**Background**

A roadside and waterway contractor mows steep banks with men on strimmers and with tractors that reach down from the top. Both are slow, and both put people at risk. It wants a remote-controlled tracked flail mower that one operator steers from safe ground. The contractor runs its own fleet and pays for every repair, so worn parts must come off in its own workshop with ordinary tools.

**Goals**

- Mow rough grass, bramble and light scrub, at least 1,150 mm wide, with the cut adjustable from 30 mm or lower to 100 mm or higher.
- Work on banks of 45 degrees, across them and straight up.
- Travel at 6 km/h or more on the level.
- Follow ground that tilts 10 degrees either way against the machine. From any cutting height, the cutter must rise 300 mm and drop 200 mm.
- Lift 544 kg at the tool mounting, the cutter or other tool included.
- Run for one hour at full power between refuellings.
- Come to rest when anyone presses a stop or the radio signal is lost. The stop function is to meet ISO 13849 category 3.

**Constraints**

- 120 machines a year.
- To fit the fleet's trailers and sheds with the mower on: no more than 2,800 mm long, 1,650 mm wide and 1,250 mm high.
- No more than 1,350 kg ready to work.
- Diesel fuel, from the fleet's bowsers.
- It can be lashed down at four points, and winched when dead.
- It works in mud, dust, chaff, hidden wire and stones, and stands outdoors all year.
- Selling price with the mower: 60,000 euros at most.

# The design

**What a 45 degree bank asks**

I take 1,200 kg ready to work, an estimate from machines of its class. That is 11.8 kN, of which 8.3 kN pulls down a 45 degree bank (11.8 × sin 45°). The tool mounting must lift 5.34 kN. Fluids must stay over their outlets at any heading, and heavy things must lie low.

**Power that crosses two joints**

The cutter lifts and tilts while it runs. A propeller shaft would have to follow up to 39 degrees of lift at 3,000 rpm; even shared between two universal joints, that is far too much. Hoses cross both joints easily, so tracks, lift and cutter are hydraulic: a 40 hp diesel turns a tandem pump for the tracks, a pump for the flails and a gear pump for the rams.

Engine and pumps form a train about 1,130 mm long with the fan. Set crosswise, it would lie over the tracks, whose inner edges are 410 mm from the middle, and the crankshaft would rise from 440 to about 560 mm. Lengthwise it fits between chassis sides 542 mm apart and keeps its weight low.

**Pulling and holding**

Each track has a bought final drive with planetary gears and a spring brake. An open chain reduction would cost less but would run in mud. The sprocket has 14 teeth at 72 mm pitch, a pitch radius of 160 mm. At the rated 1,000 N m the two tracks pull 12.5 kN, against 8.3 kN of slope plus rolling drag. One 1,800 N m brake holds 11.2 kN, so either track alone can hold the machine if it grips.

The sprocket stands high, which leaves the track 84 mm off the ground beneath it. Rollers and idler take the ground load.

**A track that gives way to stones**

Peak torque pulls 7.5 kN in one run of track. In reverse the idler can see twice that, so its spring is fitted 78 mm short of its free length, for roughly 15 kN. After 40 mm more it reaches its stop at about 23 kN (15 × 118/78).

That force meets the sprocket 89.5 mm outboard of the inner side plate's middle: 2.06 kN m on a section of about 225 × 15 mm, or 244 MPa. S355 plate 12 mm thick would see 375 MPa and yield, so this plate is 15 mm. The outer one, which carries no drive, is 8 mm.

**Chassis from flat plate**

At 120 machines a year and this price, press tools and large castings don't pay. The structure is S355, laser cut, folded and welded. Two cross tubes, 100 × 80 × 5 mm, join the chassis to the track frames. The whole weight on one tube end, 206 mm beyond its outer support, gives 2.4 kN m and 57 MPa.

Track rollers are plain round shapes, turned from C45 billets. The idler is not: its billet would weigh 49 kg, mostly for chips, so it is sand cast in ductile iron and then turned.

**Lifting, and letting the head float**

Two 50/25 mm rams lift by drawing in. At 180 bar they pull 53 kN together. Their lever is shortest at the top of the stroke, 96 mm, which gives 5.1 kN m; I count on 4.6 after friction. With all 544 kg at the rotor's axis, 644 mm ahead of the pivot, the lift needs 3.4 kN m.

A head held at a fixed height would scalp every hump. This one rides on a rear roller and turns on a 60 mm lengthwise pin, 14 degrees each way. Its full weight on the roller would rob the front of the tracks of load, so an accumulator keeps 20 bar on the lifting side: 2,945 mm² × 2 MPa × 121 mm gives 0.71 kN m. The head needs about 1.26 kN m if its 200 kg centre on the rotor.

Straight up a bank, the machine would rear up about its rear track rollers, so they stand well back, 910 mm behind the lift's pivot. From the pieces' masses I put the machine without lift frame and head at 1,000 kg, centred about 205 mm ahead of these rollers and 340 mm up. At 45 degrees it rears with 6.94 kN × 135 mm, or 0.94 kN m. Of the head's 1.39 kN into the bank, its own roller takes 0.43 and the pivot 0.96. With the rams' 0.71 kN m, and less 0.24 for the head's pull downhill, that holds the nose down with 0.96 × 0.91 + 0.71 - 0.24 = 1.34 kN m, which leaves 0.40 to spare. With the rollers 120 mm further forward it would be 0.55 short.

**The cutter**

Twenty flails, 84 mm wide at 64 mm pitch, sweep 1,300 mm. They are forged in 42CrMo4, since 2,400 a year plus spares justify dies, and both edges are ground so that the rotor can cut either way. The rotor is an 88.9 × 10 mm tube on self-aligning bearings.

A motor straight on the rotor's end would stick out about 208 mm, where the trees are. I put it inboard and drive through three V-belts, whose guard stands out 82 mm. The rated 60 N m at 3,000 rpm is 18.8 kW. On a 118 mm datum diameter it needs 1.02 kN, or 340 N a belt.

Four rows of holes in each skid set the cut at 20, 53, 86 and 118 mm.

**Oil and fuel on a slope**

The oil tank is filled to four fifths. Nose down at 45 degrees, the air gathers in the top rear corner, and the level at the rear wall falls from 479 to about 369 mm; the suction ports are at 300. The fuel pick-up draws from the middle of the floor. The fuel tank holds about 14.4 L up to its filler neck.

**Hoses and the stop circuit**

Track hoses leave through 80 mm grommets. The flail hoses arch from a clamp on a post to quick couplers on the motor, in one sleeve, with free length for lift and float. The rams have their own loops.

The coils of the pumps, valves and fuel actuator hang on one supply rail, which passes the stop button and two monitored relays in the receiver. Cut it, and the pumps centre, the brakes close and the engine's fuel shuts off, whatever the controller does.

**Building and mending it**

Each track frame is built on the bench and bolted on with eight M12 bolts. The engine and its pumps go in as one unit, then cooling, oil tank, console, fuel tank and bonnet. The head hangs on four M16 bolts.

With its grease let out, an idler goes back 44 mm to free the track. The flail motor slides 18 mm in to change belts. Flail bolts draw out toward the middle of the head, clear of the end plates. A disconnect in each final drive frees a dead machine for the winch, and there are four lashing eyes.

**Check against the brief**

- **Size:** met. About 2,510 mm long, 1,466 wide over belt guard and skid sole, and 1,115 high, within 2,800 × 1,650 × 1,250.
- **Mass:** not shown. The 1,000 kg and the head's 200 fill my estimate of 1,200 before the lift frame is counted; all pieces and fluids must be summed, and the machine weighed, against 1,350.
- **Cut:** met. 1,300 mm wide (1,150 asked), from 20 to 118 mm high (30 to 100). Bramble and scrub are to be tried.
- **Head travel:** met. It drops 266 mm from the lowest cut (200 asked), rises 342 mm from the highest (300), and tilts 14 degrees (10).
- **Lift:** met for force at the worst lever: 4.6 kN m against 3.4 leaves 1.2 for the lift frame's own weight. Balance with a 544 kg tool is to be tested.
- **Speed:** met. 115 rpm × 1.008 m is 7 km/h, against 6.
- **Across a 45 degree bank:** not met as drawn. The tracks' outer edges are 660 mm from the middle, so it tips only if its centre of mass is higher than that; grip falls short, and the engine's lubrication is an open question. Grip must equal the tracks' load (tan 45° = 1); handbooks give about 0.9 on firm earth, so spikes or a winch line must be added, and the engine maker must approve the sump.
- **Straight up 45 degrees:** not met as drawn, for want of grip. In float, 0.40 kN m is left to hold the idlers down, so the centre of mass may lie about 55 mm further back than I reckon. It has to be weighed; humps and hard starts eat into the margin, and grip needs the same help here. The price of rollers so far back is a long footprint, which scrubs more in turns, and 372 mm of track between the rear and middle rollers, which stones can push up.
- **Running time:** to be tested, as the margin is thin. At 30 kW and 250 g/kWh it burns 8.9 L/h. With a third kept back for steep banks, the tank lasts 1.1 hours.
- **Stops:** not met yet. The receiver's relays are category 3, but the rail leaves them in one loom with a live supply, which a chafe could bridge. It needs its own cable and a fault analysis; the whole chain and the rotor's run-down are to be tested.
- **Lashing and winching:** four eyes and the disconnects provide for both; to be tested.
- **Price:** not costed; parts and labour must be priced against 60,000 euros. Flat plate, bought drives and few tools serve it.
- **Dirt and weather:** cassette seals, chaff screen and wire trap are drawn; a season outdoors is to be tested.
- **Own workshop:** flails, skids, sprockets and rollers unbolt; bearings need a press. To be tried with ordinary tools.

Three more weak spots stay open. The pumps can ask for more than the engine has, so the controller swings the track pumps back when it lugs. The flail hoses bend tightly and must be a compact type, its least radius checked against the bends. On the steepest banks the oil tank's breather dips into the oil, so it is a pressurised one, still to be tried for leaks.

design.py (build123d, millimetres) builds the pieces and their assembly, and ends with product, the parts list, where each made piece names the folder of its shop programs. Its other words: bodies: what moves as one, the first standing still; joins: how the copies of a body hold; joints: a tree, each at 0 in the pose drawn; stops: copies that meet at the end of a range; loops: pins that close a linkage; couples: gears, screws, belts and cables; rolls: how it runs on the floor; springs: their two ends; cables: drawn only; order: each copy with the way it comes from, and how far; show: about six seconds of the product at work; along: threaded on before the wire is fixed; yearly: how many are made in a year; spec: the ratings, loads, sizes and flows of such a product; drives: what moves each axis; tools: tool points with their payload; tolerances: datums, sizes and fits that matter, by piece. Part 1 of 6:

FILE: design.py
"""X forward, y left, z up. A side plate is drawn in XY as it is seen from the right, and stood up by side().
Tapped holes are drawn at the thread's diameter."""
from functools import cache
from math import acos, atan2, cos, degrees, dist, pi, radians, sin, sqrt, tan

from build123d import *


# ================================================================ Sizes

CLEAR = {3: 3.4, 4: 4.5, 5: 5.5, 6: 6.6, 8: 9, 10: 11, 12: 13.5, 14: 15.5, 16: 17.5, 20: 21}  # ISO 273
PITCH = {3: 0.5, 4: 0.7, 5: 0.8, 6: 1, 8: 1.25, 10: 1.5, 12: 1.75, 14: 2, 16: 2, 20: 2.5}
HEXAGON = {5: (8, 3.5, 4.7), 6: (10, 4, 5.2), 8: (13, 5.3, 6.8), 10: (16, 6.4, 8.4), 12: (18, 7.5, 10.8), 14: (21, 8.8, 12.8), 16: (24, 10, 14.8), 20: (30, 12.5, 18)}  # flats, head, nut
WASHER = {10: (10.5, 20, 2), 12: (13, 24, 2.5), 16: (17, 30, 3)}  # ISO 7089
WIDE_WASHER = (13, 37, 3)  # ISO 7093
B6305 = (25, 62, 17)  # bore, outside, width
B6306 = (30, 72, 19)
B2208 = (40, 80, 23)
SEAL_W, SEAL_SECTION, SEAL_GAP, END_FLOAT = 10, 10, 1, 0.2  # a cassette seal stands before each wheel bearing, on a collar so much larger than the axle
BEARING_IN = SEAL_W + SEAL_GAP
CLINCH = 8.7  # hole for an M6 clinch nut
SEAT_FIT, JOURNAL_FIT = 0.02, 0.01  # bearings: seats N6, journals k6
PIN_PLAY, SHAFT_PLAY, COLLAR_FIT = 0.1, 0.03, 0.04  # taken off the pin or shaft, and off a pressed collar's bore
SAE_A = (82.55, 106.4)  # pilot, bolt centres
SAE_B = (101.6, 146)
SAE_5 = (356, 314.3, 333.4)  # outside, pilot, bolt circle
FLYWHEEL_PILOT, PILOT_L, PILOT_PLAY = 215.9, 5, 0.06  # SAE J620 6.5 inch

# ---- Tracks
SIDES = (-1, 1)  # right, left
TRACK_Y, TRACK_W, TRACK_PITCH = 535, 250, 72
CARCASS, LUG_H, LUG_SKEW, CORD = 30, 25, 14, 14.4
GUIDE_TOOTH = (16, 36, 22)  # from and to across the track, height
SPROCKET, SPROCKET_R, SPROCKET_T, TEETH, TOOTH_H = (-615, 285), 146, 20, 14, 22
DRUM_D, DRUM_FLANGE_D, DRUM_PCD, DRUM_BOLTS = 200, 242, 223, 7
DRIVE_PILOT, DRIVE_PCD, DRIVE_BOLTS = 160, 190, 8
IDLER, IDLER_R, IDLER_W, IDLER_HUB_D, IDLER_HUB_W = (565, 180), 125, 28, 100, 126
IDLER_WEB = [(IDLER_R - 16, IDLER_W / 2), (IDLER_R - 22, 8, 6), (IDLER_HUB_D / 2 + 2, 8, 8), (IDLER_HUB_D / 2, IDLER_HUB_W / 2)]
ROLLER_XS, ROLLER_Z, ROLLER_R, ROLLER_NECK_R = (-340, 32, 284), 120, 65, 36  # the rear one so far back that the nose stays down on a 45 degree bank
TOP_ROLLER, TOP_ROLLER_R, TOP_ROLLER_NECK_R = (-205, 360), 45, 21
ROLLER_W, ROLLER_NECK_W, ROLLER_BORE, AXLE_PLAY = 152, 80, 32, 0.2
ROLLER_EDGE = 6  # chamfer inside a bottom roller's treads, where the recoil spring lies between them
TRACK_WHEELS = [(SPROCKET, SPROCKET_R), (TOP_ROLLER, TOP_ROLLER_R), (IDLER, IDLER_R), ((ROLLER_XS[0], ROLLER_Z), ROLLER_R)]

# ---- Track frames
FRAME_W, OUTER_T, INNER_T, FRAME_TOP_T = 164, 8, 15, 5
FRAME_IN, FRAME_OUT = TRACK_Y - FRAME_W / 2, TRACK_Y + FRAME_W / 2
FRAME_SIDE = [(-380, 100, 60), (553, 100, 10), (628, 146, 15), (628, 228, 15), (592, 262, 15), (-98, 262, 50), (-176, 386, 22), (-236, 386, 22), (-264, 352, 20)]
FRAME_HEEL = [(-435, 352, 6), (-435, 118, 10)]
FRAME_TAIL = [(-470, 352, 60), (-560, 403, 60), (-733, 403, 117), (-733, 167, 117), (-595, 167, 100)]
FRAME_TOP = [(580, 258), (-240, 258), (-290, 343), (-427, 343), (-427, 135)]
IDLER_SLOT_X, IDLER_SLOT_W, FRAME_TIE, FRAME_TIE_BAR = 410, 40, (380, 118), 20
GREASE_HOLE, GREASE_HOLE_D = (358, 190), 34
SEAT_BOLTS = [(-30, 218), (98, 218)]
SHOE_BOLTS, SHOE_X, SHOE_Z, SHOE_T = [(440, 117), (505, 117)], (410, 540), (68, 132), 12
GUIDE_BAR, GUIDE_X = 15, (372, 600)
FORK_X, FORK_Z, FORK_T, FORK_W, YOKE_T, FORK_PLAY = (425, 597), (152, 228), 12, 162, 20, 0.5
RECOIL, SPRING_Z, SPRING_D, SPRING_WIRE, SPRING_COILS, SPRING_FITTED, SPRING_FREE = 40, 205, 90, 18, 15, 400, 478  # 15 kN fitted, twice the track's peak pull; 23 kN at the stop
STEM_L, STEM_THREAD = 130, 118  # the nut starts on the stem while the spring is still free
ADJUSTER_TRAVEL, ADJUSTER_RAM_D, ADJUSTER_PISTON, ADJUSTER_GLAND, NIPPLE_X = (-44, 12), 36, (40, 14), 50, 350  # 44 back to get the track on, 12 out for wear
SEAT_X, SEAT_T, SEAT_Z, SEAT_ENDS, SEAT_CHEEK_T, SEAT_STOP_L = -145, 20, (160, 250), (-155, 116), 8, 40

# ---- Chassis
CHASSIS_Y, CHASSIS_T, CHEEK_GAP = 271, 8, 42
RAM_Y = CHASSIS_Y + CHASSIS_T + CHEEK_GAP / 2
CROSS_XS, CROSS_Z, CROSS_TUBE = (-260, 420), 205, (100, 80, 5)
FLANGE, FLANGE_BOLTS = (190, 110, 10), (150, 64)
PIVOT, RAM_FOOT, RAM_EYE = (570, 175), (70, 345), (590, 295)
CHASSIS_NOSE = [(530, 150, 30), (560, 138, 30), (608, 138, 36), (608, 208, 30), (490, 259, 30), (125, 259, 25), (100, 300, 20), (100, 378, 28)]
CHASSIS_TAIL = [(40, 378, 20), (-100, 400, 40), (-690, 400, 30), (-770, 442), (-990, 442, 3), (-990, 410, 15), (-822, 385, 40), (-700, 150, 40)]
RAIL_TAIL = [(40, 378, 28), (-60, 259, 60), (-330, 259, 15), (-330, 150, 15)]
HOSE_HOLE, HOSE_HOLE_D = (-150, 320), 80
HOSE_CLIP = (45, -228)
HOOD_CLIP, HOOD_CLIP_TURN, BEAM_CLIP_Y, HOOD_CLIP_D = (505, -198), 20, -230, 18  # the hood ram's hoses are clipped to the floor and to the hitch beam
BUNDLE, BUNDLE_TURN, BUNDLE_RISE, BUNDLE_D = (280, -260, 440), -45, 25, 54  # where the flail hoses are clamped in their sleeve, and how they head there
HOSE_CLAMP, HOSE_CLAMP_COVER, HOSE_CLAMP_BOLTS = (30, 86, 66), 3, 66  # DIN 3015-1, group 6
HOSE_POST_W, HOSE_POST_T, HOSE_POST_HEAD = 60, 8, 45
BELLY, BELLY_T = [(-808, 436), (-690, 161), (488, 161), (488, 244)], 4
FLOOR_Z, FLOOR_T, FLOOR_X, FLOOR_Y = 253, 8, (-240, 596), 266
FLOOR_WINDOW = ((-30, 290), (-80, 70))
RAD_SHELF_X, RAD_Z = (-990, -776), 450
BEARER_X, BEARER_Z, BEARER, BEARER_T = (-700, -210), 310, (85, 55), 8
EYE_W, EYE_T, EYE_HOLE, EYE_RISE, FRONT_EYE_Y, REAR_EYE_DOWN, REAR_EYE_LAP = 80, 12, 36, 55, 365, 108, 25

# ---- Engine, pumps and valves
CRANK = (-215, 0, 440)  # middle of the flywheel housing's face
MOUNT_XS, MOUNT_Y, MOUNT_D, MOUNT_H, MOUNT_TRAVEL = (-660, -250), 218, 60, 40, 3  # the front pair stands under the flywheel housing
FAN_Z, FAN_D, FAN_X, FAN_BELT_X, CRANK_PULLEY_R, FAN_PULLEY_R = 660, 380, -799, -737, 62, 54
ALTERNATOR, ALTERNATOR_PULLEY_R, OIL_FILLER = (-160, 550), 32, (-462, 180, 850)
BELT_COVER_ROOM, BELT_COVER_ZS, BELT_COVER_T = 20, (-13, 16), 2  # round the pulleys, and to each side of the belt
WATER_STUBS, WATER_STUB_L = [((-545, -131, 806), (0, -1, 1)), ((-590, -150, 436), (-1, -1, 0))], 85  # the engine's outlet and inlet: tip and heading
PUMP_PLATE_T, PUMP_LENGTHS, PUMP_FLANGE_T = 15, (260, 165, 90), 16
SPIGOT_FLATS, PLATE_HOLDS = 236, [(x, y) for x in (-75, 75) for y in (-85, 85)]  # two flats on the pump plate's spigot, and four holes that hold it on the mill
PUMP_XS = [CRANK[0] + PUMP_PLATE_T + sum(PUMP_LENGTHS[:k]) for k in range(3)]
COUPLING_PCD, COUPLING_BOLTS = 200, 6  # SAE 6.5 inch flywheel
VALVE, VALVE_BOLTS = (110, -165), [(-75, 0), (75, 0)]
ACCUMULATOR, ACCUMULATOR_FOOT_T, ACCUMULATOR_BOLTS = (310, 212), 9, [(72, -12), (72, 12)]  # the bolts end 1 above the cross tube
EXHAUST, EXHAUST_BOLTS = (-430, -175, 676), 84
SILENCER, SILENCER_TILT, SILENCER_D, SILENCER_L = (-460, -297, 665), 6, 110, 370
MUFF_R, MUFF_T, MUFF_L, MUFF_LEG, MUFF_BOLT_XS, MUFF_BOLT_Y, MUFF_HOLES = 68, 1.5, 386, 30, (-130, 150), 16, (9, 16, 23, 13)  # holes: d, pitch, along, round
SHIELD_X, SHIELD_Y, SHIELD_Z, SHIELD_T, SHIELD_BOLTS = (-600, -255), (-310, -140), (665, 772), 2, [(-510, -252), (-448, -252), (-330, -252), (-510, -212), (-448, -212)]
SIDE_GUARD, SIDE_GUARD_T, SIDE_GUARD_LIP = [(-660, 366), (-160, 366), (-198, 540), (-198, 572), (-552, 572), (-552, 556)], 2, 36
SIDE_GUARD_BOLTS = [(-620, 383), (-410, 383), (-200, 383)]
SIDE_GUARD_SLOTS = ((-372, 455), (44, 7), (56, 16), (6, 6))  # middle, size, pitch, count
SIDE_GUARD_HOLES = ((-372, 530), 8, (16, 16), (18, 3))

# ---- Cooling pack and air intake
RAD_X, RAD_Y, RAD_TOP, RAD_FEET = (-895, -825), 277, 930, [(-860, -200), (-860, 200)]
SHROUD_X, SHROUD_DEPTH, SHROUD_T, SHROUD_TOP, SHROUD_BOLT_X, SHROUD_BOLT_ZS = -772, 88, 3, 936, -845, (480, 620, 760, 900)
RAD_STUBS = [(-205, 895, 34), (-212, 480, 34), (212, 480, 19), (205, 895, 19)]  # y, z, diameter: water in and out on the right, oil in and out on the left
RAD_SPLIT_Y, RAD_CAP_Y, OIL_SWITCH = 104, -50, (160, 895, 18)
RAD_STUB_L, BEAD, AIR_Y = 72, 1, 195  # a hose bead's height, and where the engine's air inlet ends
SCREEN_X, SCREEN_T, SCREEN_Z = (-1005, -897), 2, (453, 945)
SCREEN_SLOTS = ((70, 4), (75, 6), (7, 75))  # size, pitch, count
SCREEN_LIP, CHAFF_X, CHAFF_PITCH, CHAFF_SLOTS = 24, -945, 160, 6
STRAP_ZS, STRAP_X, STRAP_W, STRAP_T, STRAP_BOLT_X = (570, 825), (-995, -865), 22, 5, -878
FAN_GUARD_Y, FAN_GUARD_Z, FAN_GUARD_H, FAN_GUARD_L, FAN_GUARD_T, FAN_GUARD_FOOT = 238, 675, 380, 108, 2, 36
FAN_GUARD_BOLT_Y, FAN_GUARD_BOLT_ZS, FAN_GUARD_HOLES = 260, (550, 800), (8, 14, (5, 23))
BELT_SCREEN = [(-762, 385, 6), (-560, 385, 10), (-560, 580, 10), (-738, 580, 6), (-738, 855, 6), (-762, 855, 6)]
BELT_SCREEN_BOLTS = [(-750, 507), (-750, 843), (-690, 563)]
FAN_RING_D, FAN_RING_L, FAN_RING_SEAM = 398, 28, 0.5
GRILLE_R, GRILLE_HUB_R, GRILLE_BOLT, GRILLE_SPACER, GRILLE_RIM = 226, 43, (207, 50), (6.4, 12, 8), 23
GRILLE_SLOTS = ((62, 8), (66, 10), (3, 38))  # size, pitch, count
STAY_X, STAY_Y, STAY_T, STAY_BOLTS = -285, 125, 4, [(-105, 882), (105, 882)]
INTAKE = [(-300, 85, 853), (-345, 85, 853), (-519, 128, 1115), (-668, 128, 1115), (-722, 85, 853), (-762, 85, 853)]  # x, half width, z
INTAKE_T, INTAKE_BOLTS = 4, [(x, y) for x in (-320, -745) for y in (-60, 60)]
CLEANER, CLEANER_D, CLEANER_Y, CLEANER_BOLTS = (-585, 948), 156, (-175, 130), [(-677, 0), (-493, 0)]

# ---- Console, tanks and bonnet
CONSOLE_Y, CONSOLE_T, CONSOLE_FOOT, CONSOLE_BOLTS = 160, 3, 40, [(-172, 185), (-123, 185)]
DECK_Z, DECK_T, DECK_X, DECK_LIP_X, DECK_LIP, DECK_TAIL_Y = 845, 3, (-360, -44), -232, 28, 100
LATCH, LATCH_L, HOOK_T = (-85, 776), 18, 4
PEG_D, PEG_L, CATCH, CATCH_PLAY = 12, 30, (-36, 796), 1
CONSOLE_WAIST_X = -178  # clear of the pump plate's bolts as the engine moves on its mounts
CONSOLE_SIDE = [(-190, FLOOR_Z), (-105, FLOOR_Z), (-105, 290), (-125, 330, 20), (-125, 480, 20), (-100, 515, 10), (-42, 735, 10), (-22, 770, 10), (-22, CATCH[1] - PEG_D / 2, 2), (-46, CATCH[1] - PEG_D / 2, 3), (-46, 836, 3),
                (-190, 836, 3), (-190, 552, 10), (CONSOLE_WAIST_X, 532, 10), (CONSOLE_WAIST_X, 350, 10), (-190, 330, 10)]
CONSOLE_WINDOW = [(-170, 556, 12), (-112, 556, 12), (-88, 655, 12), (-170, 655, 12)]
DECK_BOLTS = [(-175, 826), (-110, 826)]
SHELF_X, SHELF_ZS, SHELF_T, SHELF_LIP, SHELF_BOLT_XS, SHELF_BOLT_DROP = (-190, -80), (540, 692), 3, 30, (-162, -128), 19
OIL_X, OIL_Y, OIL_T, OIL_BASE_T, OIL_LID_T, OIL_TOP, OIL_LID_X = (335, 588), 150, 3, 5, 6, 540, 285
OIL_BOLTS = [(x, y) for x in (352, 520) for y in (-170, 170)]
OIL_PORTS, OIL_DRAIN = [(-50, 300), (0, 300), (50, 300)], (440, 278)  # three suction ports
OIL_SPIGOT_L, FUEL_SPIGOT_L = 38, 22
FILTER, FILTER_BOLTS, BREATHER, PAD_T = (410, 55), 88, (410, -70), 15
ELBOW, ELBOW_D = (306, FILTER[1]), 26  # the return filter's inlet
FUEL_X, FUEL_Y, FUEL_TOPS, FUEL_T, FUEL_BASE_T, FUEL_NECK_X = (-66, 275), 122, (790, 690), 2, 4, 130
FUEL_PORTS = [(0, 566), (-30, 660)]  # feed and return
PICK_UP, PICK_UP_RUN, PICK_UP_BEND, PICK_UP_LEG = (8, 1), 134, (30, 24), 25  # tube and wall; bend: angle and radius
FUEL_FILTER, FUEL_FILTER_BOLTS, FUEL_FILTER_Y, FUEL_FILTER_PORTS = (-140, 790), 52, 52, [(-56, 38, -32), (-56, 66, -32)]  # ports: in and out
FUEL_BOLTS = [(-150, -25), (-150, 25), (305, -100), (305, 100)]
FUEL_SLOPE = degrees(atan2(FUEL_TOPS[0] - FUEL_TOPS[1], FUEL_X[1] - FUEL_X[0]))
BONNET_Y, BONNET_T, BONNET_Z, BONNET_HINGE, BONNET_OPEN = 168, 2, 522, (568, 482), 80
BONNET_HEEL_X, BONNET_SHOULDER, BONNET_CHEEK, BONNET_BROW, BONNET_CROWN_X = -117, (-38, 832), (602, 582), (556, 50, 647), -33
NOSE_BAR, NOSE_SCREW_YS = (6, 36), (-120, 0, 120)
STRUT_FOOT, STRUT_Y, STRUT_LUG, STRUT_LUG_X, STRUT_EYE_T, STRUT_TUBE_L = (494, 562), -19, (70, 22, 10), 330, 5, 160  # lug: base, height of its eye, thickness

# ---- Electrics
BATTERY, BATTERY_SIZE, BATTERY_BOLT_X, TRAY_T = (90, 196), (238, 129, 203), 132, 3  # JIS B24
STOP_BUTTON, AERIAL, PANEL_HOLE = (-107, 60), (-262, 95), 22.5
CASE, CASE_SIZE, CASE_WALL, CASE_END, CASE_FLOOR, CASE_EAR = (-135, 0), (112, 190, 32), 4, 8, 12, 16
CASE_LID_T, GASKET_T, GASKET_FITTED, POST_STUD = 4, 2, 1.6, 6
LID_SCREWS, LID_TAP = [(x, y) for x in (-50, 50) for y in (-89, 0, 89)], 11
BOARD, BOARD_T, BOARD_POST, BOARD_SCREWS = (82, 156), 1.6, 5, [(x, y) for x in (-36, 36) for y in (-73, -29, 73)]
CASE_BOLTS = [(x, y) for x in (-46, 46) for y in (-104, 104)]
SOCKET_Y, SOCKET_BODY, SOCKET_SHROUD, SOCKET_BARB, PLUG_H = -51, (77, 32), (60, 24, 34), 0.7, 56  # AMPSEAL, 35 ways; heights from the board
SOCKET_WAYS, SOCKET_PITCH, SOCKET_HOLE = (12, 11, 12), 4, 1.7
SOCKET_RIM, SOCKET_SCREWS, SOCKET_BOSS_D, SOCKET_TAP = (86, 34, 7), [(x, y) for x in (-37.5, 37.5) for y in (-10, 10)], 6, 7
GASKET_STOP, GASKET_PLAY = (4.3, 7, GASKET_FITTED), 0.2
RECEIVER, FUSE_BOX, BOX_SCREWS = (-135, 114), (-135, -114), 88
HORN = (-72, 190)
LOOM_STUD, SHELF_CLIP, SIDE_CLIP, CLIP_T, CLIP_REACH = (-70, 675), (-90, 58), (-165, 480), 2, 11
SIDE_CLIP_TURN = 60  # it leads the starter's cable up and away from the pump plate

# ---- Lift and float
LIFT_RANGE, LANDED, FLOAT = (-28, 39), -3.4, 14  # landed: on its roller, at the lowest cut
LIFT_BARREL, HOOD_BARREL, RAM_GLAND, RAM_PISTON = 340, 140, 14, 16
PIN_D, PIN_GRIP, PIN_THREAD, PIN_FLATS = 25, CHEEK_GAP + 2 * CHASSIS_T, 16, 36
PIN_HEAD, KEEPER, KEEPER_PLAY = 8, (8, 20), 0.5
ARM_T, BOSS_D, BOSS_W, BUSH_D = 20, 56, 40, 32
ARM = [(524, 129, 45), (700, 129, 200), (965, 213, 12), (965, 337, 12), (800, 337, 80), (665, 250, 40), (618, 322, 26), (560, 322, 26), (524, 220, 60)]
LIFT_TUBE, LIFT_TUBE_SIZE = (905, 275), (100, 6)
KING_D, KING_BUSH_D, SLEEVE_D, SLEEVE_X, KING_FLANGE = 60, 65, 75, (845, 977), 2.5
BUSH_FIT = 0.03  # a bush is m6 in an H7 bore
TOOL_X, TOOL_T, TOOL_Y, TOOL_Z, TOOL_BOLTS = 980, 20, 180, (162, 435), [(y, z) for y in (-75, 75) for z in (195, 352)]
FLOAT_PEG_Y, FLOAT_PEG_D, FLOAT_PEG_L = 150, 30, 72
BALANCE, BALANCE_D, BALANCE_WIRE, BALANCE_FITTED, BALANCE_FREE, BALANCE_LUG_T, BALANCE_PEG = (890, 400), 64, 8, 140, 192, 15, (44, 10)
FLOAT_PEG_Z = LIFT_TUBE[1] + (LIFT_TUBE_SIZE[0] / 2 + FLOAT_PEG_D / 2 + FLOAT_PEG_Y * sin(radians(FLOAT))) / cos(radians(FLOAT))
BEAM, BEAM_Y, BEAM_Z = (60, 4), 430, 405
BEAM_X = TOOL_X + TOOL_T + BEAM[0] / 2

# ---- Flail head
HEAD_Y, END_T, SHELL_T = 662, 10, 4
HEAD_OUT = HEAD_Y + END_T
ROTOR, ROLLER, BELT_ANGLE = (1214, 192), (1000, 89), -51.5
BELT_L, PULLEY_DATUM = 832, 118
BELT_SPAN = (BELT_L - pi * PULLEY_DATUM) / 2
MOTOR = (ROTOR[0] - BELT_SPAN * cos(radians(BELT_ANGLE)), ROTOR[1] - BELT_SPAN * sin(radians(BELT_ANGLE)))
SHELL = [(1328, 302), (1258, 352), (1149, 352), (1046, 248), (1046, 152)]
END_FRONT = [(1492, 215, 10), (1492, 294, 4), (1330, 309, 60), (1258, 360, 30)]
END_REAR = [(986, 116, 8), (1028, 116, 12), (1040, 52, 10)]
END_EAR, END_PLAIN, END_TOE = [(1131, 459, 60), (986, 459, 76)], [(1130, 360, 30), (986, 250, 30)], (1345, 54, 60)
MOTOR_SLIDE, ROTOR_SLOT, SLOT_PLAY = (-20, 18), 44, 0.3  # 20 to take the belts up, 18 to get them on
MOTOR_PLATE_T, MOTOR_PLATE_NOSE = 15, 62
JACK, JACK_L = (105, 30, 20), 70  # the lug's hole: from the motor, beside the belts' middle, and off the end plate, with room for a spanner
JACK_LUG, JACK_PAD = (16, 20, 30), (8, 20, 27)
RIB_Y, REST_Y, RIB_T, RIB_Z = 112, 380, 10, 160
MOUNT_Y_HALF = RIB_Y + RIB_T / 2
TORQUE_TUBE = (40, 80, 4)
TRAP, TRAP_Z = 15, 200
SKID = [(958, 38, 30), (1372, 60, 90), (1494, 222, 22), (1472, 264, 25), (1428, 262, 25), (1316, 162, 150), (1242, 99, 60), (1042, 99, 8), (1042, 222, 16), (1006, 222, 16), (1006, 116, 6), (972, 116, 22)]
SKID_T, SKID_BOLTS, SKID_STEP, SKID_HOLES = 8, [(1320, 82), (1432, 168), (1024, 140)], 22, 4  # the third, above the roller
SOLE, SOLE_X = (40, 5), (995, 1478)
ROLLER_TUBE, ROLLER_Y, ROLLER_HUB_L, ROLLER_FLOAT = (127, 4), 654, 37, 1.5  # it floats so far each way on its stubs
ROTOR_TUBE, ROTOR_Y, ROTOR_SEAT_D, STUB_PLUG, STUB_COLLAR = (88.9, 10), 636, 69.5, 45, 5  # cold-drawn tube, EN 10305-1
WEIGHT, WEIGHT_Y = (20, 10, 5), 612
FLAILS, FLAIL_PITCH, FLAIL_PIVOT, FLAIL_L, FLAIL_W, FLAIL_EYE, FLAIL_BUSH_D, FLAIL_BOLT = 20, 64, 70, 62, 84, (40, 30), 21, 14
FLAIL_EDGE, FLAIL_BEVEL, FLAIL_STOCK = 22.7, 45, 4  # each edge from the middle, its bevel, and what the forging has over the crown
FLAIL_STEPS = (0, 11, 5, 16, 9, 18, 6, 13, 1, 10, 3, 15, 7, 17, 4, 14, 2, 12, 19, 8)  # twentieths of a turn, from the tail end: force, couple and bow all cancel
LUG_T, LUG_GAP, LUG_R, LUG_PLAY, FLAIL_BOLT_L, FLAIL_SHANK, FLAIL_NUT_H = 8, 32, 19, 0.3, 65, 46, 14
FLAIL_NECK, FLAIL_SWING, LUG_SHOULDER, LUG_FOOT = 16, 105, 47, 56  # a neck so thick swings so far each way, onto shoulders that reach so far along it
HOUSING_D, HOUSING_FLANGE, HOUSING_IN, HOUSING_PCD, HOUSING_BOLTS = 100, (138, 10), 34, 119, 6
HOUSING_LIP, ROTOR_FLOAT, TAIL_CAP = 4.5, 3, (72, 22, 4)  # the tail bearing slides so far each way; cap: diameter, height, wall
CIRCLIP = (83.5, 2.5, 2.65, 7)  # DIN 472 for 80: groove diameter, thickness, groove width, depth of section
PULLEY_D, PULLEY_HUB, PULLEY_W, PULLEY_RECESS, ROTOR_SHAFT_D, MOTOR_SHAFT_D = 123.5, 17, 50, 14, 35, 30
GROOVES, GROOVE_PITCH, GROOVE_W, GROOVE_DEPTH, GROOVE_ANGLE = 3, 15, 12.7, 13.8, 34  # ISO 4183 SPA
PULLEY_Y = HEAD_OUT + 1
KEY, KEY_Y, KEY_SEAT, KEYWAY, MOTOR_KEY = (10, 8, 36), PULLEY_Y + 29, 5, 3.3, 8  # DIN 6885
GUARD_WHEELS = [((1062, 383), 74), (ROTOR, 86), ((1090, 135), 32), ((1027, 277), -25)]
GUARD_T, GUARD_DEPTH, GUARD_POST_D, GUARD_BOLTS = 3, 72, 18, [(1142, 283), (1156, 129)]
LOUVRE, LOUVRE_PITCH, LOUVRE_GAP, LOUVRES = (80, 14, 7), 25, 40, 4
HOOD, HOOD_T, HOOD_Y, HOOD_HINGE, HOOD_OPEN, HOOD_ARM_YS = [(1484, 252), (1484, 289), (1335, 300)], 4, 659, (1330, 328), 60, (-300, 300)
HOOD_RAM_FOOT, HOOD_RAM_EYE = (1096, 400), (1343, 400)
HOOD_PIN_D, HOOD_PIN_THREAD, HOOD_PIN_FLATS, HOOD_ARM_T, HOOD_LUG_T, HOOD_LUG_GAP = 16, 12, 24, 20, 8, 22
HOOD_TUBE, HOOD_TUBE_X = (40, 4), 1415
FLAP_Z, FLAP_T, STRIP, FLAP_BOLT_Z, FLAP_BOLTS, FLAP_BOLT_PITCH = (165, 284), 6, (30, 4), 267, 11, 125

# ================================================================ Sketches and features

CUT = Mode.SUBTRACT
ON = (Align.CENTER, Align.CENTER, Align.MIN)
X, Y, Z = Vector(1, 0, 0), Vector(0, 1, 0), Vector(0, 0, 1)


def polar(r, angle, centre=(0, 0)):
    return centre[0] + r * cos(radians(angle)), centre[1] + r * sin(radians(angle))


def slant(a, b):
    return degrees(atan2(b[1] - a[1], b[0] - a[0]))


def ring_of(d, count, centre=(0, 0), start=0):
    return [polar(d / 2, start + 360 * k / count, centre) for k in range(count)]


def grid(pitch, count, centre=(0, 0)):
    return [(centre[0] + (i - (count[0] - 1) / 2) * pitch[0], centre[1] + (j - (count[1] - 1) / 2) * pitch[1]) for i in range(count[0]) for j in range(count[1])]


class Outline(BaseSketchObject):
    """A polygon. A third number rounds that corner, or chamfers it if it is negative."""

    def __init__(self, points, mode=Mode.ADD):
        spots, edges, ends = [Vector(*p[:2]) for p in points], [], []
        for k, point in enumerate(points):
            here, size = spots[k], point[2] if len(point) > 2 else 0
            back, on = (spots[k - 1] - here).normalized(), (spots[(k + 1) % len(spots)] - here).normalized()
            reach = size / tan(radians(back.get_angle(on)) / 2) if size > 0 else -size
            ends.append((here + back * reach, here + on * reach))
            edges.append(Edge.make_tangent_arc(ends[k][0], -back, ends[k][1]) if size > 0 else Edge.make_line(*ends[k]) if size else None)
        runs = [Edge.make_line(a[1], b[0]) if (b[0] - a[1]).length > 1e-6 else None for a, b in zip(ends, ends[1:] + ends[:1])]
        super().__init__(Face(Wire([e for pair in zip(edges, runs) for e in pair if e is not None])), mode=mode)


class Folded(Outline):
    """The section of a folded sheet: one face follows the points, the metal lies to their left, r is the inside radius."""

    def __init__(self, points, t, r, mode=Mode.ADD):
        spots = [Vector(*p) for p in points]
        ways = [(b - a).normalized() for a, b in zip(spots, spots[1:])]
        near, far = [], []
        for spot, a, b in zip(spots, ways[:1] + ways, ways + ways[-1:]):
            other, turn = spot + Z.cross(a + b) * (t / (1 + a.dot(b))), a.cross(b).Z
            radii = (0, 0) if abs(turn) < 1e-9 else (r + t, r) if turn > 0 else (r, r + t)
            near.append((spot.X, spot.Y, radii[0]))
            far.append((other.X, other.Y, radii[1]))
        super().__init__(near + far[::-1], mode)


def runs_of(wheels, offset=0):
    """The straight runs of a band that goes clockwise round the wheels: start, end, and the way that is outward."""
    runs = []
    for (a, ra), (b, rb) in zip(wheels, wheels[1:] + wheels[:1]):
        out = degrees(atan2(b[1] - a[1], b[0] - a[0]) + acos((ra - rb) / dist(a, b)))
        runs.append((polar(ra + offset, out, a), polar(rb + offset, out, b), out))
    return runs


def band(wheels, offset=0):
    """The lines and arcs of that band, beginning with the arc on the first wheel."""
    runs, edges = runs_of(wheels, offset), []
    for last, run in zip(runs[-1:] + runs, runs):
        edges += [Edge.make_tangent_arc(last[1], polar(1, last[2] - 90), run[0]), Edge.make_line(*run[:2])]
    return edges


class Loop(BaseSketchObject):
    """What a band round the wheels encloses. A negative radius bends it inward."""

    def __init__(self, wheels, offset=0, mode=Mode.ADD):
        super().__init__(Face(Wire(band(wheels, offset))), mode=mode)


def holes(d, points):
    with Locations(*points):
        Circle(d / 2, mode=CUT)


def block(xs, ys, zs, r=0, mode=Mode.ADD):
    """A box between the limits given, its edges rounded by r."""
    box = Solid.make_box(*(abs(b - a) for a, b in (xs, ys, zs)), Plane((min(xs), min(ys), min(zs))))
    add(box.fillet(r, box.edges()) if r else box, mode=mode)


def rod(start, way, d, length, r=0, mode=Mode.ADD):
    """A cylinder from a point along a direction, its edges rounded by r."""
    bar = Solid.make_cylinder(d / 2, length, Plane(start, z_dir=way))
    add(bar.fillet(r, bar.edges().filter_by(GeomType.CIRCLE)) if r else bar, mode=mode)


def pipe(points, d, r):
    """A bent pipe, drawn solid."""
    with BuildLine(mode=Mode.PRIVATE) as path:
        FilletPolyline(*points, radius=r)
    add(Solid.sweep(Face(Wire.make_circle(d / 2, Plane(points[0], z_dir=Vector(points[1]) - Vector(points[0])))), Wire(path.edges())))


def drill(starts, way, d, depth):
    add([Solid.make_cylinder(d / 2, depth, Plane(start, z_dir=way)) for start in starts], mode=CUT)


def threads(starts, way, d, depth, male=False, pitch=None):
    return [{"male": male, "d": d, "pitch": pitch or PITCH[d], "from": tuple(Vector(p)), "to": tuple(Vector(p) + way * depth)} for p in starts]


def tap(listed):
    add([Solid.make_cylinder(t["d"] / 2, dist(t["from"], t["to"]), Plane(t["from"], z_dir=Vector(t["to"]) - Vector(t["from"]))) for t in listed if not t["male"]], mode=CUT)


def facets(panels, t, r):
    """A sheet folded along the edges that each panel shares with the next. Panels run anticlockwise, seen from outside."""
    panels = [[Vector(p) for p in panel] for panel in panels]
    normals = [sum((a.cross(b) for a, b in zip(p, p[1:] + p[:1])), Vector()).normalized() for p in panels]
    flats, bends = [list(p) for p in panels], []
    for k in range(len(panels) - 1):
        here, there, n, m = panels[k], panels[k + 1], normals[k], normals[k + 1]
        a, b = next((a, b) for a, b in zip(here, here[1:] + here[:1]) if a in there and b in there)
        along = (b - a).normalized()
        convex = n.cross(m).dot(along) > 0
        radius, angle = r + t if convex else r, n.get_angle(m)
        back, on = (v.cross(along) * radius * tan(radians(angle) / 2) for v in (n, -m))
        for end in (a, b):
            flats[k][here.index(end)], flats[k + 1][there.index(end)] = end + back, end + on
        edge = Face(Wire.make_polygon([a + back, b + back, b + back - n * t, a + back - n * t]))
        bends.append(Solid.revolve(edge, angle, Axis(a + back - n * (radius if convex else -radius), n.cross(m))))
    plates = [Solid.extrude(Face(Wire.make_polygon(flat)), -n * t) for flat, n in zip(flats, normals)]
    return plates[0].fuse(*plates[1:], *bends, tol=1e-4).clean()


def pan(width, height, depth, t, r, sides=(0, 90, 180, 270)):
    """A tray on z = 0 with its sides folded up and its corners relieved."""
    relief = r + t + 1
    with BuildPart() as tray:
        Box(width - 2 * relief, height - 2 * relief, t, align=ON)
        for angle in sides:
            reach, length = (width / 2, height) if angle % 180 == 0 else (height / 2, width)
            with BuildSketch(Plane.XZ.rotated((0, 0, angle))):
                Folded([(0, 0), (reach, 0), (reach, depth)], t, r)
            extrude(amount=length / 2 - relief, both=True)
    return tray.part


def turned(profile):
    """A piece revolved about z from its half section."""
    with BuildPart() as piece:
        with BuildSketch(Plane.XZ):
            Outline(profile)
        revolve(axis=Axis.Z)
    return piece.part


def sleeve(bore, outside, length, edge=0.5):
    return turned([(bore / 2, 0, -edge), (outside / 2, 0, -edge), (outside / 2, length, -edge), (bore / 2, length, -edge)])


def box_tube(w, h, wall, length):
    """A hollow section along z, about its middle."""
    with BuildPart() as tube:
        with BuildSketch():
            RectangleRounded(w, h, 2 * wall)
            RectangleRounded(w - 2 * wall, h - 2 * wall, wall, mode=CUT)
        extrude(amount=length / 2, both=True)
    return tube.part


def bar(w, h, length):
    with BuildPart() as piece:
        Box(w, h, length)
    return piece.part


# ---- Places
AT = {}  # piece: where each of its copies stands


def side(y, at=(0, 0), turn=0):
    """Stands a drawing up in the side view, at y; its z points to the right of the machine."""
    return Pos(at[0], y, at[1]) * Rot(90, 0, 0) * Rot(0, 0, turn)


def plate(s, y, t):
    """A side plate of thickness t on side s, its inner face y from the middle."""
    return side(-y if s < 0 else y + t)


def front(x, at=(0, 0)):
    """Stands a drawing up in the front view, at x; its z points forward."""
    return Location(Plane((x, *at), x_dir=Y, z_dir=X))


def toward(point, way):
    """Puts a piece's origin at the point and its z along the way."""
    way = Vector(way)
    return Location(Plane(point, x_dir=Y if abs(way.X) > 0.9 else Y.cross(Z) - way * way.X, z_dir=way))


def across(at, y, way):
    """On the cross axis through at = (x, z), y from the middle, pointing left (1) or right (-1)."""
    return toward((at[0], y, at[1]), Y * way)


# ================================================================ Standard parts


def hexagon(flats, height):
    with BuildPart() as head:
        with BuildSketch():
            RegularPolygon(flats / 2, 6, major_radius=False)
        extrude(amount=height)
        add(turned([(0, 0), (flats * 0.6, 0), (flats * 0.6, height - flats * 0.1), (flats * 0.495, height), (0, height)]), mode=Mode.INTERSECT)
    return head.part


def shank(d, length):
    return turned([(0, 0), (0, -length), (d / 2, -length, -min(0.6, d * 0.12)), (d / 2, 0)])


@cache
def make_bolt(d, length):
    with BuildPart() as bolt:
        add(hexagon(*HEXAGON[d][:2]))
        add(shank(d, length))
    return bolt.part


@cache
def make_nut(d):
    flats, _, height = HEXAGON[d]
    with BuildPart() as nut:
        add(hexagon(flats, height))
        with Locations((0, 0, height)):
            Cone(flats * 0.47, flats * 0.4, d * 0.3, align=ON)
        Hole(d / 2)
    return nut.part


def make_plain_nut(d, height=None):
    with BuildPart() as nut:
        add(hexagon(HEXAGON[d][0], height or HEXAGON[d][2]))
        Hole(d / 2)
    return nut.part


@cache
def make_cap_screw(d, length):
    head, key = {3: (5.5, 2.5), 4: (7, 3), 5: (8.5, 4), 10: (16, 8)}[d]
    with BuildPart() as screw:
        add(turned([(0, 0), (head / 2, 0), (head / 2, d, -d / 10), (0, d)]))
        add(shank(d, length))
        with BuildSketch(Plane.XY.offset(d)):
            RegularPolygon(key / 2, 6, major_radius=False)
        extrude(amount=-d * 0.55, mode=CUT)
    return screw.part


def make_button_screw():
    with BuildPart() as screw:
        add(turned([(0, 0), (5.25, 0), (5.25, 0.8), (4.2, 2.1), (2.4, 3.3), (0, 3.3)]))
        add(shank(6, 10))
        with BuildSketch(Plane.XY.offset(3.3)):
            RegularPolygon(2, 6, major_radius=False)
        extrude(amount=-2.2, mode=CUT)
    return screw.part


def make_clinch_nut():
    return turned([(3, -0.9), (CLINCH / 2, -0.9), (CLINCH / 2, 0), (5.5, 0), (5.5, 4), (3, 4)])


def make_clinch_stud():
    return turned([(0, 0), (3, 0), (3, 15, -0.6), (0, 15)])


def make_set_screw():
    with BuildPart() as screw:
        add(shank(6, 12))
        with BuildSketch():
            RegularPolygon(1.5, 6, major_radius=False)
        extrude(amount=-4.7, mode=CUT)
    return screw.part


@cache
def make_ring(bore, outside, width):
    """A washer, a seal, or one ring of a bearing."""
    return turned([(bore / 2, 0), (outside / 2, 0), (outside / 2, width), (bore / 2, width)])


# ================================================================ Track units


def track_stations(shift=0):
    """A plane at each pitch of the track, on its inner face: x along the track, z outward. At shift 0 they lie at the sprocket's teeth."""
    edges = band(TRACK_WHEELS, CORD)
    whole = sum(e.length for e in edges)
    count, planes = round(whole / TRACK_PITCH), []
    for k in range(count):
        run = (edges[0].length / 2 + (k + shift) * whole / count) % whole
        for edge in edges:
            if run <= edge.length:
                way = edge.tangent_at(run / edge.length)
                planes.append(Plane(edge.position_at(run / edge.length) - Z.cross(way) * CORD, x_dir=way, z_dir=Z.cross(way)))
                break
            run -= edge.length
    return planes


def make_track():
    """Deep-lug rubber track: staggered chevrons outside, guide teeth and sprocket windows inside."""
    near, far, height = GUIDE_TOOTH
    with BuildPart() as groove:
        with BuildSketch(Plane.XZ.offset(-TRACK_W / 4)):
            Outline([(-14, CARCASS), (14, CARCASS), (30, CARCASS + LUG_H + 4), (-30, CARCASS + LUG_H + 4)])
        extrude(amount=TRACK_W / 4 + 6, both=True)
    with BuildPart() as guides:
        with BuildSketch(Plane.XZ.offset(near), Plane.XZ.offset(-far)):
            Outline([(-15, 3), (-7, -height), (7, -height), (15, 3)])
        extrude(amount=far - near)
    with BuildPart() as track:
        with BuildSketch():
            Loop(TRACK_WHEELS, CARCASS + LUG_H)
            Loop(TRACK_WHEELS, mode=CUT)
        extrude(amount=TRACK_W / 2, both=True)
        for shift, s in ((0.25, 1), (0.75, -1)):
            add([p * (Pos(0, s * TRACK_W / 4) * Rot(0, 0, s * LUG_SKEW) * Pos(0, -TRACK_W / 4 + s * 10) * groove.part) for p in track_stations(shift)], mode=CUT)
        add([p * Solid.make_box(46, SPROCKET_T + 4, TOOTH_H + 13, Plane((-23, -SPROCKET_T / 2 - 2, -10))) for p in track_stations()], mode=CUT)
        add([p * guides.part for p in track_stations(0.5)])
    return track.part


def make_sprocket():
    """Pitch 72; the track's steel embeds seat on the root circle."""
    step = 360 / TEETH
    with BuildPart() as sprocket:
        with BuildSketch():
            with BuildLine():
                for k in range(TEETH):
                    a, b = polar(SPROCKET_R, step * (k - 0.25)), polar(SPROCKET_R, step * (k + 0.25))
                    tips = [polar(SPROCKET_R + TOOTH_H, step * (k + f)) for f in (-0.08, 0.08)]
                    Polyline(a, *tips, b)
                    RadiusArc(b, polar(SPROCKET_R, step * (k + 0.75)), -SPROCKET_R)
            make_face()
            fillet(vertices(), 5)
            Circle(DRUM_D / 2 + 0.2, mode=CUT)
            holes(CLEAR[10], ring_of(DRUM_PCD, DRUM_BOLTS))
        extrude(amount=SPROCKET_T / 2, both=True)
    return sprocket.part


DRIVE_REACH = TRACK_Y - FRAME_IN  # from the motor plate to the middle of the track
DRIVE_TAPS = threads([(x, y, 0) for x, y in ring_of(DRIVE_PCD, DRIVE_BOLTS, start=22.5)], Z, 12, 22)
DRUM_TAPS = threads([(x, y, -SPROCKET_T / 2) for x, y in ring_of(DRUM_PCD, DRUM_BOLTS)], -Z, 10, 18)
DRIVE_PORT = (66, -85)  # x and z of the middle of its port face


def make_drive_motor():
    """The fixed half of the final drive: piston motor, brake, and the spindle that carries the drum."""
    with BuildPart() as motor:
        add(turned([(0, -118), (62, -118, 8), (62, -106), (70, -106, 4), (70, -16), (DRIVE_PILOT / 2, -16, -1), (DRIVE_PILOT / 2, 0), (108, 0), (108, 22, 3), (90, 22), (90, 44), (65, 44), (65, 150, 5), (0, 150)]))
        block((20, 66), (-42, 42), (-108, -62), 4)
        for x, y in ring_of(96, 4, start=45):
            rod((x, y, -118), -Z, 13, 5)  # brake cover
        tap(DRIVE_TAPS)
    return motor.part


def make_drive_drum():
    """The turning half: the ring gear of two planetary stages, with the sprocket flange and its cover.
    The hexagon in the cover draws the sun gear out of mesh, which frees the track from motor and brake, so that a dead machine can be winched."""
    seat, end = -SPROCKET_T / 2, 112
    with BuildPart() as drum:
        add(turned([(65.1, 44.2 - DRIVE_REACH), (DRUM_D / 2, 44.2 - DRIVE_REACH), (DRUM_D / 2, seat - 18), (DRUM_FLANGE_D / 2, seat - 18), (DRUM_FLANGE_D / 2, seat), (DRUM_D / 2, seat),
                    (DRUM_D / 2, end, 6), (84, end), (82, end - 4), (42, end - 4), (38, end + 2), (0, end + 2), (0, 150.5 - DRIVE_REACH), (65.1, 150.5 - DRIVE_REACH)]))
        for x, y in ring_of(140, 8):
            rod((x, y, end - 4), Z, 13, 5)
        with BuildSketch(Plane.XY.offset(end - 4)):
            with Locations(*ring_of(108, 2, start=22.5)):
                RegularPolygon(10, 6)  # fill and drain plugs
        extrude(amount=6)
        add(Pos(0, 0, end + 2) * hexagon(22, 8))
        tap(DRUM_TAPS)
    return drum.part


def frame_holes():
    holes(CLEAR[12], [TOP_ROLLER, *((x, ROLLER_Z) for x in ROLLER_XS)])
    holes(CLEAR[8], SEAT_BOLTS)
    holes(CLEAR[10], SHOE_BOLTS)


FRAME_BOLTS = [p for x in CROSS_XS for p in grid(FLANGE_BOLTS, (2, 2), (x, CROSS_Z))]


def make_outer_plate():
    with BuildPart() as piece:
        with BuildSketch():
            Outline(FRAME_SIDE + FRAME_HEEL)
            frame_holes()
            holes(GREASE_HOLE_D, [GREASE_HOLE])
        extrude(amount=OUTER_T)
    return piece.part


def make_inner_plate():
    """Its tail carries the final drive."""
    with BuildPart() as piece:
        with BuildSketch():
            Outline(FRAME_SIDE + FRAME_TAIL)
            frame_holes()
            holes(DRIVE_PILOT + 0.4, [SPROCKET])
            holes(CLEAR[12], ring_of(DRIVE_PCD, DRIVE_BOLTS, SPROCKET, 22.5))
            holes(12, FRAME_BOLTS)
        extrude(amount=INNER_T)
    return piece.part


def make_frame_top():
    """It runs on at each side of the idler, as a flange that keeps the side plates from splaying."""
    nose, top = FRAME_TOP[0]
    with BuildPart() as piece:
        with BuildSketch():
            Folded(FRAME_TOP, FRAME_TOP_T, 8)
        extrude(amount=FRAME_W / 2, both=True)
        with BuildSketch(Plane.XZ.offset(-top)):
            with Locations((nose, 0)):
                SlotOverall(2 * (nose - IDLER_SLOT_X), IDLER_SLOT_W)
        extrude(amount=FRAME_TOP_T, mode=CUT)
    return piece.part


def make_frame_tie():
    """Joins the side plates' lower edges between the front roller and the idler."""
    return bar(FRAME_TIE_BAR, FRAME_TIE_BAR, FRAME_W)


def make_guide_bar():
    return bar(GUIDE_BAR, GUIDE_BAR, GUIDE_X[1] - GUIDE_X[0])


def make_guide_shoe():
    """Keeps the track's guide teeth in line between the front roller and the idler."""
    (x0, x1), (z0, z1) = SHOE_X, SHOE_Z
    with BuildPart() as shoe:
        with BuildSketch():
            Outline([(x0, z0, 14), (x1, z0, 14), (x1, z1, 4), (x0, z1, 4)])
            holes(10, SHOE_BOLTS)
        extrude(amount=SHOE_T)
    return shoe.part


def wheel_seat(bearing, end, inset=BEARING_IN):
    """The corners of the bore that takes a seal and a bearing, from the wheel's face down to the shoulder."""
    seat = (bearing[1] - SEAT_FIT) / 2
    return [(seat, end, -0.5), (seat, end - inset - bearing[2])]


def make_seal(bearing):
    return make_ring(bearing[0] + SEAL_SECTION, bearing[1], SEAL_W)


def collar(bearing, length):
    """Pressed on the axle's end, it carries the seal. The bearings slide on the axle, and float between two collars."""
    return sleeve(bearing[0] - SHAFT_PLAY - COLLAR_FIT, bearing[0] + SEAL_SECTION, length + BEARING_IN - END_FLOAT)

def track_roller(r, neck, edge=1):
    """Two treads that straddle the guide teeth, with a seat for a 6305 and its seal in each end."""
    end = ROLLER_W / 2
    shoulder = end - BEARING_IN - B6305[2]
    half = [(neck, ROLLER_NECK_W / 2 - 2, 1.5), (r, ROLLER_NECK_W / 2 + 2, -edge), (r, end, -2), *wheel_seat(B6305, end), (27, shoulder), (27, shoulder - 2), (ROLLER_BORE / 2, shoulder - 2)]
    return turned(half + [(p[0], -p[1], *p[2:]) for p in half[::-1]])


def make_bottom_roller():
    return track_roller(ROLLER_R, ROLLER_NECK_R, ROLLER_EDGE)


def make_top_roller():
    return track_roller(TOP_ROLLER_R, TOP_ROLLER_NECK_R)


def tapped_end(d, depth, z, way=-1):
    """The corners of a blind tapped hole in a turned section, from its mouth at z to the drill's point."""
    core, deep = (d - PITCH[d]) / 2, depth + 3 * PITCH[d]
    return [(d / 2, z), (d / 2, z + way * depth), (core, z + way * depth), (core, z + way * deep), (0, z + way * (deep + core * tan(radians(20))))]


def make_roller_axle():
    end = FRAME_W / 2 - AXLE_PLAY
    half = [((B6305[0] - SHAFT_PLAY) / 2, end, -0.8), *tapped_end(12, 24, end)]
    return turned(half + [(p[0], -p[1], *p[2:]) for p in half[::-1]])


def make_roller_spacer():
    return collar(B6305, (FRAME_W - ROLLER_W) / 2 - AXLE_PLAY)


IDLER_BORE = 62


def make_idler():
    """A casting with a thin web; its rim runs between the track's guide teeth, and its hub fills the fork."""
    end = IDLER_HUB_W / 2
    half = [(IDLER_R, IDLER_W / 2, -2), *IDLER_WEB, *wheel_seat(B6306, end), (IDLER_BORE / 2, end - BEARING_IN - B6306[2])]
    return turned(half + [(p[0], -p[1], *p[2:]) for p in half[::-1]])


def make_idler_axle():
    end, r = FORK_W / 2 - 0.5, (B6306[0] - SHAFT_PLAY) / 2
    return turned([(0, -end), (r, -end, -1), (r, end, -1), (0, end)])


def make_idler_spacer():
    return collar(B6306, (FORK_W - IDLER_HUB_W) / 2 - FORK_T - FORK_PLAY)


def make_fork_cheek():
    """The track holds the axle in the end of the slot, and a set screw below keeps it from turning."""
    (x0, x1), (z0, z1) = FORK_X, FORK_Z
    with BuildPart() as cheek:
        with BuildSketch():
            Outline([(x0, z0), (x1, z0, 6), (x1, z1, 8), (x0, z1)])
            with Locations((x1, IDLER[1])):
                SlotCenterToCenter(2 * (x1 - IDLER[0]), B6306[0] + 0.3, mode=CUT)
        extrude(amount=FORK_T)
        drill([(IDLER[0], z0, FORK_T / 2)], Y, 6, IDLER[1] - z0)
    return cheek.part


def make_fork_yoke():
    with BuildPart() as yoke:
        with BuildSketch():
            with Locations((0, sum(FORK_Z) / 2)):
                RectangleRounded(FORK_W, FORK_Z[1] - FORK_Z[0], 1.5)
            holes(CLEAR[16], [(0, SPRING_Z)])
        extrude(amount=YOKE_T)
    return yoke.part


SEAT_W = FRAME_W - 0.8 - 2 * SEAT_CHEEK_T


def make_spring_seat():
    with BuildPart() as seat:
        with BuildSketch():
            with Locations((0, sum(SEAT_Z) / 2)):
                RectangleRounded(SEAT_W, SEAT_Z[1] - SEAT_Z[0], 1.5)
            holes(CLEAR[20], [(0, SPRING_Z)])
        extrude(amount=SEAT_T)
    return seat.part


def make_seat_cheek():
    """Its lower edge clears the middle roller."""
    (x0, x1), (z0, z1) = SEAT_ENDS, SEAT_Z
    with BuildPart() as cheek:
        with BuildSketch():
            Outline([(x0, z0, 3), (-34, z0, 6), (0, 194, 20), (x1, 194, 8), (x1, z1, 8), (x0, z1, 3)])
            holes(8, SEAT_BOLTS)
        extrude(amount=SEAT_CHEEK_T)
    return cheek.part


def make_seat_stop():
    """Takes the spring's thrust from a seat cheek into the side plate."""
    return bar(GUIDE_BAR, GUIDE_BAR, SEAT_STOP_L)


ADJUSTER_L = FORK_X[0] - YOKE_T - SEAT_X - SEAT_T
ADJUSTER_BARREL = ADJUSTER_L + ADJUSTER_TRAVEL[0]
STEM_THREADS, ADJUSTER_TAP = threads([(-STEM_L, 0, 0)], X, 20, STEM_THREAD, male=True), threads([(ADJUSTER_L, 0, 0)], -X, 16, 26)
NIPPLE_TILT = slant((0, GREASE_HOLE[1]), (FRAME_W / 2, SPRING_Z))


def make_track_adjuster():
    """The grease cylinder, with the spring's collar and guide, and the stem that preloads the spring. Its nipple unscrews to let the grease out."""
    guide, (bore, piston) = SPRING_D / 2 - SPRING_WIRE - 2, ADJUSTER_PISTON
    with BuildPart() as barrel:
        with BuildSketch():
            Outline([(-STEM_L, 0), (-STEM_L, 10, -1), (RECOIL, 10), (RECOIL, guide, -1), (SPRING_FITTED, guide), (SPRING_FITTED, SPRING_D / 2), (SPRING_FITTED + 12, SPRING_D / 2), (SPRING_FITTED + 12, 30),
                     (ADJUSTER_BARREL, 30, -3), (ADJUSTER_BARREL, 0)])
        revolve(axis=Axis.X)
        rod((NIPPLE_X - SEAT_X - SEAT_T, 0, 0), -Y, 10, 44, 2)  # grease nipple
        rod((ADJUSTER_BARREL, 0, 0), -X, ADJUSTER_RAM_D + 0.1, ADJUSTER_GLAND, mode=CUT)
        rod((ADJUSTER_BARREL - ADJUSTER_GLAND, 0, 0), -X, bore, ADJUSTER_TRAVEL[1] - ADJUSTER_TRAVEL[0] + piston, mode=CUT)
    return barrel.part


def make_adjuster_ram():
    """Drawn as pumped out to tension a new track. Its piston stops at both ends of the bore."""
    (bore, piston), start = ADJUSTER_PISTON, ADJUSTER_BARREL - ADJUSTER_GLAND - ADJUSTER_TRAVEL[1]
    with BuildPart() as ram:
        rod((start, 0, 0), X, ADJUSTER_RAM_D, ADJUSTER_L - start)
        rod((start, 0, 0), -X, bore - 0.1, piston)
        tap(ADJUSTER_TAP)
    return ram.part


def make_recoil_spring():
    return make_ring(SPRING_D - 2 * SPRING_WIRE, SPRING_D, SPRING_FITTED)


ROLLERS = [(s, at) for s in SIDES for at in [*((x, ROLLER_Z) for x in ROLLER_XS), TOP_ROLLER]]  # four a side, the top one last
FRAME_FACES = ((1, FRAME_OUT + OUTER_T), (-1, FRAME_IN - INNER_T))  # outward, then inward: which way, and where
ROLLER_ENDS = [across(at, s * TRACK_Y + e * ROLLER_W / 2, e) for s, at in ROLLERS for e in SIDES]
HEAD_ROLLER_ENDS, HUB_BEARING_IN = [across(ROLLER, s * ROLLER_Y, s) for s in SIDES], BEARING_IN + 2 * ROLLER_FLOAT
IDLER_ENDS = [across(IDLER, s * TRACK_Y + e * IDLER_HUB_W / 2, e) for s in SIDES for e in SIDES]
TOOTH_ANGLE = (runs_of(TRACK_WHEELS)[-1][2] % 360 + runs_of(TRACK_WHEELS)[0][2] % 360) / 2
DRUMS = [across(SPROCKET, s * TRACK_Y, s) * Rot(0, 0, -s * TOOTH_ANGLE) for s in SIDES]

AT["Track"] = [side(s * TRACK_Y) for s in SIDES]
AT["Inner plate"] = [plate(s, FRAME_IN - INNER_T, INNER_T) for s in SIDES]
AT["Outer plate"] = [plate(s, FRAME_OUT, OUTER_T) for s in SIDES]
AT["Frame top"] = [side(s * TRACK_Y) for s in SIDES]
AT["Frame tie"] = [side(s * TRACK_Y, FRAME_TIE) for s in SIDES]
AT["Guide bar"] = [toward((sum(GUIDE_X) / 2, s * (TRACK_Y + e * (FRAME_W - GUIDE_BAR) / 2), z + up * (FORK_PLAY + GUIDE_BAR / 2)), X) for s in SIDES for e in SIDES for z, up in zip(FORK_Z, SIDES)]
AT["Guide shoe"] = [plate(s, y, SHOE_T) for s in SIDES for y in (FRAME_OUT - SHOE_T, FRAME_IN)]
AT["Outer shoe bolt"], AT["Inner shoe bolt"] = ([across(at, s * y, s * e) for s in SIDES for at in SHOE_BOLTS] for e, y in FRAME_FACES)
AT["Spring seat"] = [front(SEAT_X, (s * TRACK_Y, 0)) for s in SIDES]
AT["Seat cheek"] = [plate(s, y, SEAT_CHEEK_T) for s in SIDES for y in (TRACK_Y - SEAT_W / 2 - SEAT_CHEEK_T, TRACK_Y + SEAT_W / 2)]
AT["Seat stop"] = [Pos(SEAT_ENDS[0] - GUIDE_BAR / 2, s * (TRACK_Y + e * (FRAME_W - GUIDE_BAR) / 2), SPRING_Z) for s in SIDES for e in SIDES]
AT["Outer seat bolt"], AT["Inner seat bolt"] = ([across(at, s * y, s * e) for s in SIDES for at in SEAT_BOLTS] for e, y in FRAME_FACES)
AT["Recoil spring"] = [toward((SEAT_X + SEAT_T, s * TRACK_Y, SPRING_Z), X) for s in SIDES]
